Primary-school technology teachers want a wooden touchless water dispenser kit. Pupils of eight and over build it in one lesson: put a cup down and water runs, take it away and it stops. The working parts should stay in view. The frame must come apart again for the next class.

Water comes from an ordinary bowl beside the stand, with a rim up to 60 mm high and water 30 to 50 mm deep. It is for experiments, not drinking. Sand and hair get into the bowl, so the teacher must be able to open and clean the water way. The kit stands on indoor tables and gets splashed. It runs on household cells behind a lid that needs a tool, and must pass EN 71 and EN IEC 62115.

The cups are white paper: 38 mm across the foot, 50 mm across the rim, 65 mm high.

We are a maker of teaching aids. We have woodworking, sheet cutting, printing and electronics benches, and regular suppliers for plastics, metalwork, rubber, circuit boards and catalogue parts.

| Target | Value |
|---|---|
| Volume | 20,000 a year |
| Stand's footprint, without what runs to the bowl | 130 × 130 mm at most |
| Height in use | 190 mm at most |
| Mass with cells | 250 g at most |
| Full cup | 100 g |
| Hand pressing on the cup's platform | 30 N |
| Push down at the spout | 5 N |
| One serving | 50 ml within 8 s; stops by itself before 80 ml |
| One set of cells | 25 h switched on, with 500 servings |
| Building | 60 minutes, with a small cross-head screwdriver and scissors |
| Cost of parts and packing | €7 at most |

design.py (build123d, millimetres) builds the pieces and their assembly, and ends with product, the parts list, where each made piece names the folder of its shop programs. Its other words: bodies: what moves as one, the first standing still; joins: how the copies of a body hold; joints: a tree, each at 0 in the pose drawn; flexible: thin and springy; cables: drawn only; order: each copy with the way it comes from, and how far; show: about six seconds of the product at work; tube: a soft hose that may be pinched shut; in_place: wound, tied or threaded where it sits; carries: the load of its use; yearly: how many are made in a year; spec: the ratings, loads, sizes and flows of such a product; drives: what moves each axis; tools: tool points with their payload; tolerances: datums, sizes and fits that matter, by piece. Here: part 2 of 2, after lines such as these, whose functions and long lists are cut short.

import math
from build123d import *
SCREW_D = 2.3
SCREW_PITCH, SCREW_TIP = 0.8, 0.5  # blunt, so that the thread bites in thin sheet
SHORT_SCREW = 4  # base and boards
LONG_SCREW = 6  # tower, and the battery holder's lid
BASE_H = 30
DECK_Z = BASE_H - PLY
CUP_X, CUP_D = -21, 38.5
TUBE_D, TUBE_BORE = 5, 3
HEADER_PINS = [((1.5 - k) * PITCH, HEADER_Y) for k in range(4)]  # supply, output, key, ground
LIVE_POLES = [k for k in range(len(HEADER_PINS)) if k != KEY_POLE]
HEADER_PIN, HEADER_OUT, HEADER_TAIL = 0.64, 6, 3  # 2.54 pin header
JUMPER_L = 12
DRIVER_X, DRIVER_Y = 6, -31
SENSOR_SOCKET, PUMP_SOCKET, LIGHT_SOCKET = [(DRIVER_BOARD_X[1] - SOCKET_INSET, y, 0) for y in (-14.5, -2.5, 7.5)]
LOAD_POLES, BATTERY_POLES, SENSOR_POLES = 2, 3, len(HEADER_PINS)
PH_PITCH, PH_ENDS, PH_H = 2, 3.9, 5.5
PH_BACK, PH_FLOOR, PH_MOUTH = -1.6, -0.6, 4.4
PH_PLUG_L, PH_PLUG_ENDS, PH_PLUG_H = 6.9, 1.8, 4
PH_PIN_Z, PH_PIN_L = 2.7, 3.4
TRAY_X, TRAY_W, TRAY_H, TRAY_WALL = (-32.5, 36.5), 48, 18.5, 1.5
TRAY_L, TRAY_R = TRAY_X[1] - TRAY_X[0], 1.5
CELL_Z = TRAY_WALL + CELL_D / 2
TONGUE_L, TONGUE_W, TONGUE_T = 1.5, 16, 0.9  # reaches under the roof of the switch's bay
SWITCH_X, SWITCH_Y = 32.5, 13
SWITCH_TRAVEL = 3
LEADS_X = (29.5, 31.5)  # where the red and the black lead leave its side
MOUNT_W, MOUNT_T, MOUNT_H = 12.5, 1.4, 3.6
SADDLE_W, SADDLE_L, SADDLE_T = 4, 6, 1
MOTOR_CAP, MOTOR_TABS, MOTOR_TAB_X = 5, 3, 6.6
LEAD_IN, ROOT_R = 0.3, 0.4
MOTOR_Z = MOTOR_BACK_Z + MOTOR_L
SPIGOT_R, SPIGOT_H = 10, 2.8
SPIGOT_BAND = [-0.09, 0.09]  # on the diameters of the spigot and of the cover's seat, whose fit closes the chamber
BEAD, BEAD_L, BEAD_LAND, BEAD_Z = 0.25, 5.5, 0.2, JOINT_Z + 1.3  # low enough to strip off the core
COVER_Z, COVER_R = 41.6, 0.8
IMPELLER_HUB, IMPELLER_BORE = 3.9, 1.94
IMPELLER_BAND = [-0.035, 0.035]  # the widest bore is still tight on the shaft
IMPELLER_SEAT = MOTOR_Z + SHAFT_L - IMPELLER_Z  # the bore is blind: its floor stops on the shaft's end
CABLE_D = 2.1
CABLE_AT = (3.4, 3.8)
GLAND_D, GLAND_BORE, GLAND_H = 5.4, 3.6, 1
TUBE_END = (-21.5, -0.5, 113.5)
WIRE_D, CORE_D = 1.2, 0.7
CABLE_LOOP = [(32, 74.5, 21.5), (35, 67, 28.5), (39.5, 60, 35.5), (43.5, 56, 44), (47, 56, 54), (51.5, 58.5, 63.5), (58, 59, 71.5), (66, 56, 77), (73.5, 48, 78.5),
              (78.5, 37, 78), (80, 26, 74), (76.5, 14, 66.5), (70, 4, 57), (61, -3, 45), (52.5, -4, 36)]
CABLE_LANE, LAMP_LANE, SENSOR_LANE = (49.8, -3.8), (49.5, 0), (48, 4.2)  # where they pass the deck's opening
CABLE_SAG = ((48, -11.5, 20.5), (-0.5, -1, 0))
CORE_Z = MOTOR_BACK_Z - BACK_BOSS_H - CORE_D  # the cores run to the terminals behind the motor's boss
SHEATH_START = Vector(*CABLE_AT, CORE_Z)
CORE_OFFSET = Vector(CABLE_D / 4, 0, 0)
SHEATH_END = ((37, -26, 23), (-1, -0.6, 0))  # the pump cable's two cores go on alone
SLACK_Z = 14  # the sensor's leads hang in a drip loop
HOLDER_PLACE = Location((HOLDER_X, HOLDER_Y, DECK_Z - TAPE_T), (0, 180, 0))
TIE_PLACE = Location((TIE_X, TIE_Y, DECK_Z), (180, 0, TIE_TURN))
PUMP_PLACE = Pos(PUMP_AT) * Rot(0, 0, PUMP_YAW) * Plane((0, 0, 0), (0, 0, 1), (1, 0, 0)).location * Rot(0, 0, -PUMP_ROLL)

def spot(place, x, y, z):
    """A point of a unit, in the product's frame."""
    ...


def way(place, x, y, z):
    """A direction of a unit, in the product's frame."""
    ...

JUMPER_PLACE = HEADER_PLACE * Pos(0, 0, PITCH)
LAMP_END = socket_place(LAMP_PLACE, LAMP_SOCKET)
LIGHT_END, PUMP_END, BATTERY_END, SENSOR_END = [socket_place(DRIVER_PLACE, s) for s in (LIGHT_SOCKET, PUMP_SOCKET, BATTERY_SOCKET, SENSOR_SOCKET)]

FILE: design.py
def cable(d, finish, *stations):
    """A cable through stations; each is a point and a direction, or a point only, where it runs on smoothly."""
    points = [Vector(s[0]) if len(s) == 2 else Vector(s) for s in stations]
    ways = [Vector(s[1]) if len(s) == 2 else (points[k + 1] - points[k]).normalized() + (points[k] - points[k - 1]).normalized() for k, s in enumerate(stations)]
    return {"d": d, "finish": finish, "through": [["frame", list(p), list(w.normalized())] for p, w in zip(points, ways)]}


def ph_wire(place, pole, leaving, poles=LOAD_POLES):
    """A wire's two stations in a PH plug, at its pin and at the plug's back; pole counts from 0, leaving is 1 outward and -1 inward."""
    return [(spot(place, PH_FLOOR + x, (pole - (poles - 1) / 2) * PH_PITCH, PH_PIN_Z), way(place, leaving, 0, 0)) for x in (PH_PIN_L, PH_PLUG_L)][::leaving]


def on_pump(point, direction):
    return spot(PUMP_PLACE, *point), way(PUMP_PLACE, *direction)


def on_holder(point, direction):
    return spot(HOLDER_PLACE, *point), way(HOLDER_PLACE, *direction)


def put(*copies, side=None, travel=20):
    return {"put": list(copies), "from": list(side), "travel": travel} if side else {"put": list(copies)}


def named(piece, *numbers):
    return [f"{piece}-{n}" for n in numbers]


def tapping_screw(length):
    return {"bought": f"washer-head tapping screw {SCREW_D} x {length}, flat end, cross recess", "material": "steel", "finish": "zinc steel",
            "threads": [{"male": True, "d": SCREW_D, "pitch": -SCREW_PITCH, "from": [0, 0, 0], "to": [0, 0, -length]}]}


UP, DOWN, FRONT, REAR, LEFT, RIGHT = (0, 0, 1), (0, 0, -1), (-1, 0, 0), (1, 0, 0), (0, 1, 0), (0, -1, 0)
INLET_SIDE, CABLE_SIDE = way(PUMP_PLACE, 0, 0, 1), way(PUMP_PLACE, 0, 0, -1)
DRIVER_SOCKETS = [*named("PH socket", 2, 3), "Battery socket-1", "Sensor socket-1"]
MOTOR = "brushed DC motor of size 130, shaft through the back, 6 V, 12500 rpm, 3.6 mN m and 1 A at standstill"
HOLDER = f"battery holder with screwed lid and switch 3 x AA, {TRAY_L:g} x {TRAY_W} x {TRAY_H}, leads, 4.5 V"
EYE = "infrared reflex sensor TCRT5000L, 950 nm"
HEADER = "snap-off pin strip, 4 pins at 2.54 mm, tinned, 3 A"
PLYWOOD = {"material": "plywood", "finish": "basswood plywood"}
MILKY = {"material": "ABS", "finish": "milky white translucent plastic"}
NYLON = {"material": "PA6", "finish": "#efe9d8 plastic"}

product = {
    "name": "Touchless water dispenser kit",
    "yearly": 20000,
    "pieces": {
        "Deck": {"folder": "deck", **PLYWOOD},
        "Side panel": {"folder": "side_panel", **PLYWOOD},
        "End panel": {"folder": "end_panel", **PLYWOOD},
        "Upright": {"folder": "upright", **PLYWOOD},
        "Shelf": {"folder": "shelf", **PLYWOOD},
        "Sensor strip": {"folder": "sensor_strip", **PLYWOOD},
        "Top plate": {"folder": "top_plate", **PLYWOOD},
        "Sensor board": {"folder": "sensor_board", "material": "FR4", "finish": "white"},
        "Lamp board": {"folder": "lamp_board", "material": "FR4", "finish": "green"},
        "Driver board": {"folder": "driver_board", "material": "FR4", "finish": "green"},
        "Pump body": {"folder": "pump_body", **MILKY},
        "Pump cover": {"folder": "pump_cover", **MILKY, "material": "PP"},  # its skirt bends over the spigot
        "Pump cap": {"folder": "pump_cap", **MILKY},
        "Impeller": {"folder": "impeller", "material": "acetal (POM)", "finish": "white plastic"},
        "Short screw": tapping_screw(SHORT_SCREW),
        "Long screw": tapping_screw(LONG_SCREW),
        "Motor": {"bought": MOTOR, "material": "steel", "finish": "zinc steel", "grams": 16},
        "Motor shaft": {"bought": MOTOR, "material": "steel", "finish": "steel", "grams": 0.9},
        "Shaft seal": {"bought": "miniature rotary lip seal 2 x 6 x 2, springless, 70 Shore A, sold with silicone grease in its lip", "material": "rubber EPDM", "finish": "black rubber", "grams": 0.04},
        "Cable stop": {"bought": "brass crimp sleeve for 2.1 mm cable, 40 N", "material": "brass", "finish": "brass", "grams": 0.1},
        "Cable seal": {"bought": "RTV silicone sealant, neutral-curing (alkoxy)", "material": "silicone", "finish": "#e6e4dc plastic", "grams": 0.04},
        "Tube": {"bought": "silicone tube 5 x 3, food grade", "material": "silicone", "finish": "clear", "tube": TUBE_D, "grams": 4.5},
        "Lamp": {"bought": "LED 10 mm, red, diffused, 2 V 20 mA", "material": "epoxy", "finish": "#d8281e plastic", "grams": 1.2},
        "Reflex sensor": {"bought": EYE, "material": "PC", "finish": "black plastic", "grams": 0.2},
        "Sensor emitter": {"bought": EYE, "material": "epoxy", "finish": "#3c5c96 plastic", "grams": 0.05},
        "Sensor receiver": {"bought": EYE, "material": "epoxy", "finish": "black plastic", "grams": 0.05},
        "Header bar": {"bought": HEADER, "material": "PBT-GF30", "finish": "black plastic", "grams": 0.08},
        "Header pin": {"bought": HEADER, "material": "brass", "finish": "nickel", "grams": 0.04},
        "Key pin": {"bought": HEADER, "material": "brass", "finish": "nickel", "grams": 0.02},
        "Jumper plug": {"bought": "crimp plug 1x4 with a polarising key in cavity 3, 2.54 mm pitch, 3 A", "material": "PA6", "finish": "black plastic", "grams": 0.4},
        "PH socket": {"bought": "JST S2B-PH-SM4-TB socket, 2 poles, 2 A", **NYLON, "grams": 0.3},
        "PH plug": {"bought": "JST PHR-2 plug, 2 poles, 2 A", **NYLON, "grams": 0.15},
        "Battery socket": {"bought": "JST S3B-PH-SM4-TB socket, 3 poles, 2 A", **NYLON, "grams": 0.35},
        "Battery plug": {"bought": "JST PHR-3 plug, 3 poles, 2 A", **NYLON, "grams": 0.2},
        "Sensor socket": {"bought": "JST S4B-PH-SM4-TB socket, 4 poles, 2 A", **NYLON, "grams": 0.4},
        "Sensor plug": {"bought": "JST PHR-4 plug, 4 poles, 2 A", **NYLON, "grams": 0.25},
        "Battery holder": {"bought": HOLDER, "material": "ABS", "finish": "black plastic", "grams": 17},
        "Battery lid": {"bought": HOLDER, "material": "ABS", "finish": "black plastic", "grams": 4.5},
        "Battery contacts": {"bought": HOLDER, "material": "spring steel", "finish": "nickel", "grams": 2.5, "flexible": True},
        "Switch knob": {"bought": HOLDER, "material": "ABS", "finish": "grey plastic", "grams": 0.1},
        "Cell": {"bought": "CELL AA", "grams": 23},
        "Foam tape": {"bought": "double-sided foam tape 45 x 30 x 1", "material": "foam", "finish": "white plastic", "grams": 0.2},
        "Tie mount": {"bought": "self-adhesive cable tie mount 12.5 x 12.5", **NYLON, "grams": 0.3},
        "Cable tie": {"bought": "cable tie 2.5 x 100, nylon, 80 N", **NYLON, "grams": 0.15, "flexible": True},
    },
    "bodies": {"frame": ["Deck-1"], "rotor": ["Motor shaft-1", "Impeller-1"], "knob": ["Switch knob-1"]},
    "joins": [
        ["Reflex sensor-1", "Sensor board-1", "solder"],
        *[[pin, "Sensor board-1", "solder"] for pin in (*named("Header pin", 1, 2, 3), "Key pin-1")],
        ["Lamp-1", "Lamp board-1", "solder"],
        ["PH socket-1", "Lamp board-1", "solder"],
        *[[socket, "Driver board-1", "solder"] for socket in DRIVER_SOCKETS],
        *[["Jumper plug-1", pin, "press"] for pin in named("Header pin", 1, 2, 3)],
        ["Battery plug-1", "Battery socket-1", "press"],
        ["Sensor plug-1", "Sensor socket-1", "press"],
        *[[f"PH plug-{n}", f"PH socket-{n}", "press"] for n in (1, 2, 3)],
        ["Foam tape-1", "Deck-1", "glue"],
        ["Battery holder-1", "Foam tape-1", "glue"],
        ["Tie mount-1", "Deck-1", "glue"],
        ["Cable tie-1", "Tie mount-1", "tie"],
        ["Pump cap-1", "Pump body-1", "glue"],
        ["Pump cover-1", "Pump body-1", "snap"],
        ["Impeller-1", "Motor shaft-1", "press"],
        ["Tube-1", "Pump cover-1", "press"],
    ],
    "joints": [
        {"name": "pump", "type": "hinge", "on": "frame", "moves": "rotor", "at": list(spot(PUMP_PLACE, 0, 0, MOTOR_Z)), "axis": list(CABLE_SIDE)},
        {"name": "switch", "type": "slide", "on": "frame", "moves": "knob", "at": list(spot(HOLDER_PLACE, SWITCH_X, SWITCH_Y, TRAY_H)), "axis": list(RIGHT), "range": [0, SWITCH_TRAVEL]},
    ],
    # On fresh cells the motor starts with 2.2 mN m, and on spent ones with 1.6; the seal's tightest lip presses with 0.6 N and asks 0.6 mN m to break away, 0.15 running.
    # In water it turns the impeller at 5800 rpm with about its rated torque: 0.9 m of head, and 0.6 l a minute through the tube.
    "drives": [{"joint": "pump", "by": ["Motor-1", "Motor shaft-1"], "rated": 0.0007, "peak": 0.0022, "speed": 5800 * 6, "brake": False}],
    "tools": [{"on": "Deck-1", "at": [CUP_X, 0, BASE_H], "payload_kg": 0.1}],  # a full cup
    "carries": [{"on": ["Deck-1"], "newtons": 1}],
    # One rail: three AA cells, 4.5 V, 0.34 A running and 0.82 A at most. The holder's switch cuts it all.
    # A 0.5 A resettable fuse guards cells and leads against a short. Timer U1 ends each run after 6 s: that is 60 ml, or 20 J (3 K) in a blocked motor.
    #   Battery: red and black leads to the outer poles of J1 on the driver board (PH, 3 poles, 2 A); its plug is too wide for the pump's and the lamp's sockets.
    #   Sensor, 40 mA: three leads (supply, output, ground) from its header to J2 (PH, 4 poles); its comparator starts and clears U1, which drives the gate of Q1.
    #   Pump motor, 0.28 A running and 0.75 A at standstill: Q1 (AO3400A, 5.7 A) switches its return, D1 takes its kick; black two-core cable to J3 (PH, 2 A).
    #   Lamp, 15 mA: in parallel with the pump; white twin lead from J4 to the lamp board, which carries its resistor.
    "cables": [
        cable(CABLE_D, "black rubber", on_pump(SHEATH_START, (0, 0, -1)), on_pump((*CABLE_AT, -GLAND_H), (0, 0, -1)), *CABLE_LOOP, ((*CABLE_LANE, DECK_Z), DOWN), CABLE_SAG,
              *[(spot(TIE_PLACE, 0, end * SADDLE_L / 2, MOUNT_H + CABLE_D / 2), way(TIE_PLACE, 0, -1, 0)) for end in (1, -1)], SHEATH_END),
        cable(CORE_D, "red plastic", on_pump(SHEATH_START + CORE_OFFSET, (-0.3, -0.8, 0.1)), on_pump((2, -1.5, CORE_Z), (0, -1, 0)), on_pump((4.3, -3.8, CORE_Z), (1, 0, 0)),
              on_pump((MOTOR_TAB_X, -1, CORE_Z + CORE_D / 2), (0, 1, 0.2))),
        cable(CORE_D, "black plastic", on_pump(SHEATH_START - CORE_OFFSET, (-1, 0, 0.1)), on_pump((-3.5, 4, CORE_Z), (-1, 0, 0)), on_pump((-MOTOR_TAB_X, 1, CORE_Z + CORE_D), (0, -1, 0.3))),
        cable(CORE_D, "red plastic", SHEATH_END, *ph_wire(PUMP_END, 0, -1)),
        cable(CORE_D, "black plastic", SHEATH_END, *ph_wire(PUMP_END, 1, -1)),
        *[cable(WIRE_D, "#dfe2ee plastic", *ph_wire(LAMP_END, pole, 1), ((54, y, 68), (0.15, 0, -1)), (53.5, y, 50), (51, y, 39), ((LAMP_LANE[0], y, DECK_Z), DOWN),
                ((48.3 + 1.4 * pole, y - 14, 11), RIGHT), ((40, DRIVER_Y - LIGHT_SOCKET[1] + 1 - pole * PH_PITCH, 17), (-1, -0.4, 0.6)), *ph_wire(LIGHT_END, pole, -1))
          for pole, y in enumerate((LAMP_LANE[1], LAMP_LANE[1] - WIRE_D))],
        *[cable(WIRE_D, colour, *[(spot(JUMPER_PLACE, HEADER_PINS[pole][0], 0, z), REAR) for z in (HEADER_OUT, JUMPER_L)],
                *[((SENSOR_LANE[0], SENSOR_LANE[1] - k * WIRE_D, z), DOWN) for z in (BASE_H, 22)],
                ((40 + k, -5 - 1.5 * k, SLACK_Z), (-1, -1.5, 0)), *ph_wire(SENSOR_END, pole, -1, SENSOR_POLES))
          for k, (pole, colour) in enumerate(zip(LIVE_POLES, ("#3a3f9a plastic", "grey plastic", "white plastic")))],
        *[cable(WIRE_D, colour, on_holder((x, -TRAY_W / 2, CELL_Z), (0, -1, 0)), ((-33, y, SLACK_Z), REAR), *ph_wire(BATTERY_END, pole, -1, BATTERY_POLES))
          for pole, colour, x, y in zip((0, BATTERY_POLES - 1), ("red plastic", "black plastic"), LEADS_X[::-1], (-17.5, -14))],
    ],
    "order": [
        {"group": "sensor", "steps": [put("Sensor board-1"), put("Reflex sensor-1", "Sensor emitter-1", "Sensor receiver-1", side=FRONT), put("Header bar-1", *named("Header pin", 1, 2, 3), "Key pin-1", side=REAR)]},
        {"group": "strip", "steps": [put("Sensor strip-1"), put("@sensor", side=REAR), put(*named("Short screw", 1, 2), side=REAR)]},
        {"group": "lamp", "steps": [put("Lamp board-1"), put("PH socket-1", side=DOWN), put("Lamp-1", side=UP)]},
        {"group": "tower", "steps": [put("Shelf-1"), put("@lamp", side=DOWN), put(*named("Short screw", 3, 4), side=DOWN), put("@strip", side=DOWN),
                                     put("Upright-1", side=RIGHT), put("Upright-2", side=LEFT)]},
        {"group": "driver", "steps": [put("Driver board-1"), put(*DRIVER_SOCKETS, side=DOWN)]},
        # The impeller is pressed home while the shaft's rear end stands on an anvil. The cable is threaded through the cap and gets its stop.
        # With the cap slid 50 back along the cable, the cores are soldered to the motor. Then the cap is slid home and bonded, and last the sealant is pressed in through its cup.
        {"group": "lead", "steps": [put("Pump cap-1"), put("Cable stop-1", side=INLET_SIDE)]},
        {"group": "pump", "steps": [put("Pump body-1"), put("Shaft seal-1", side=CABLE_SIDE, travel=40), put("Motor-1", "Motor shaft-1", side=CABLE_SIDE, travel=45),
                                    put("Impeller-1", side=INLET_SIDE), put("@lead", side=CABLE_SIDE), {"put": ["Cable seal-1"], "in_place": "poured"}, put("Pump cover-1", side=INLET_SIDE)]},
        put("Deck-1"),
        put("@tower", side=UP),
        put(*named("Long screw", 1, 2, 3, 4), side=DOWN),
        put("@driver", side=DOWN),
        put(*named("Short screw", 5, 6), side=DOWN),
        put("Foam tape-1", side=DOWN),
        put("Battery holder-1", "Battery contacts-1", "Switch knob-1", side=DOWN),
        put("Tie mount-1", side=DOWN),
        put("Jumper plug-1", side=REAR),
        put(*named("PH plug", 1, 2), side=REAR),
        put("Sensor plug-1", side=REAR, travel=8),
        put("Battery plug-1", side=FRONT, travel=8),
        put("Side panel-1", side=RIGHT),
        put("Side panel-2", side=LEFT),
        put("End panel-1", side=FRONT),
        put(*named("Short screw", 7, 8), side=FRONT),
        put("End panel-2", side=REAR),
        put(*named("Short screw", 9, 10), side=REAR),
        put("Top plate-1", side=UP),
        put(*named("Long screw", 5, 6), side=UP),
        {"put": ["Tube-1"], "in_place": "threaded"},
        put("@pump", side=way(PUMP_PLACE, 0, -1, 0)),
        put("PH plug-3", side=REAR, travel=8),
        {"put": ["Cable tie-1"], "in_place": "tied"},
        put(*named("Cell", 1, 2, 3), side=DOWN, travel=30),
        {"put": ["Battery lid-1"], "path": [[TONGUE_L + LEAD_IN, 0, 0], [0, 0, -20]]},
        put("Long screw-7", side=DOWN),
    ],
    "show": [{"move": {"switch": SWITCH_TRAVEL}, "seconds": 0.7}, {"light": True, "seconds": 0.4}, {"move": {"pump": 3600}, "seconds": 4, "steady": True},
             {"light": False, "seconds": 0.4}, {"move": {"switch": 0}, "seconds": 0.7}],
    "tolerances": {
        "Impeller": {"features": [{"at": [0, 0, IMPELLER_SEAT / 2], "d": IMPELLER_BORE, "size": IMPELLER_BAND}]},
        **{piece: {"features": [{"at": [0, 0, BEAD_Z], "d": 2 * SPIGOT_R, "size": SPIGOT_BAND}]} for piece in ("Pump body", "Pump cover")},
    },
    "spec": {
        "grams": 180,  # an estimate: about 110 for the kit, and three cells
        "volts": 4.5,
        "watts": 3.7,  # at the motor's start
        "flows": [{"of": "water", "bar": 0.1, "in": list(spot(PUMP_PLACE, 0, 0, COVER_Z)), "out": list(Vector(TUBE_END) + Vector(0, 0, 0.5)), "bore": 2}],
    },
}
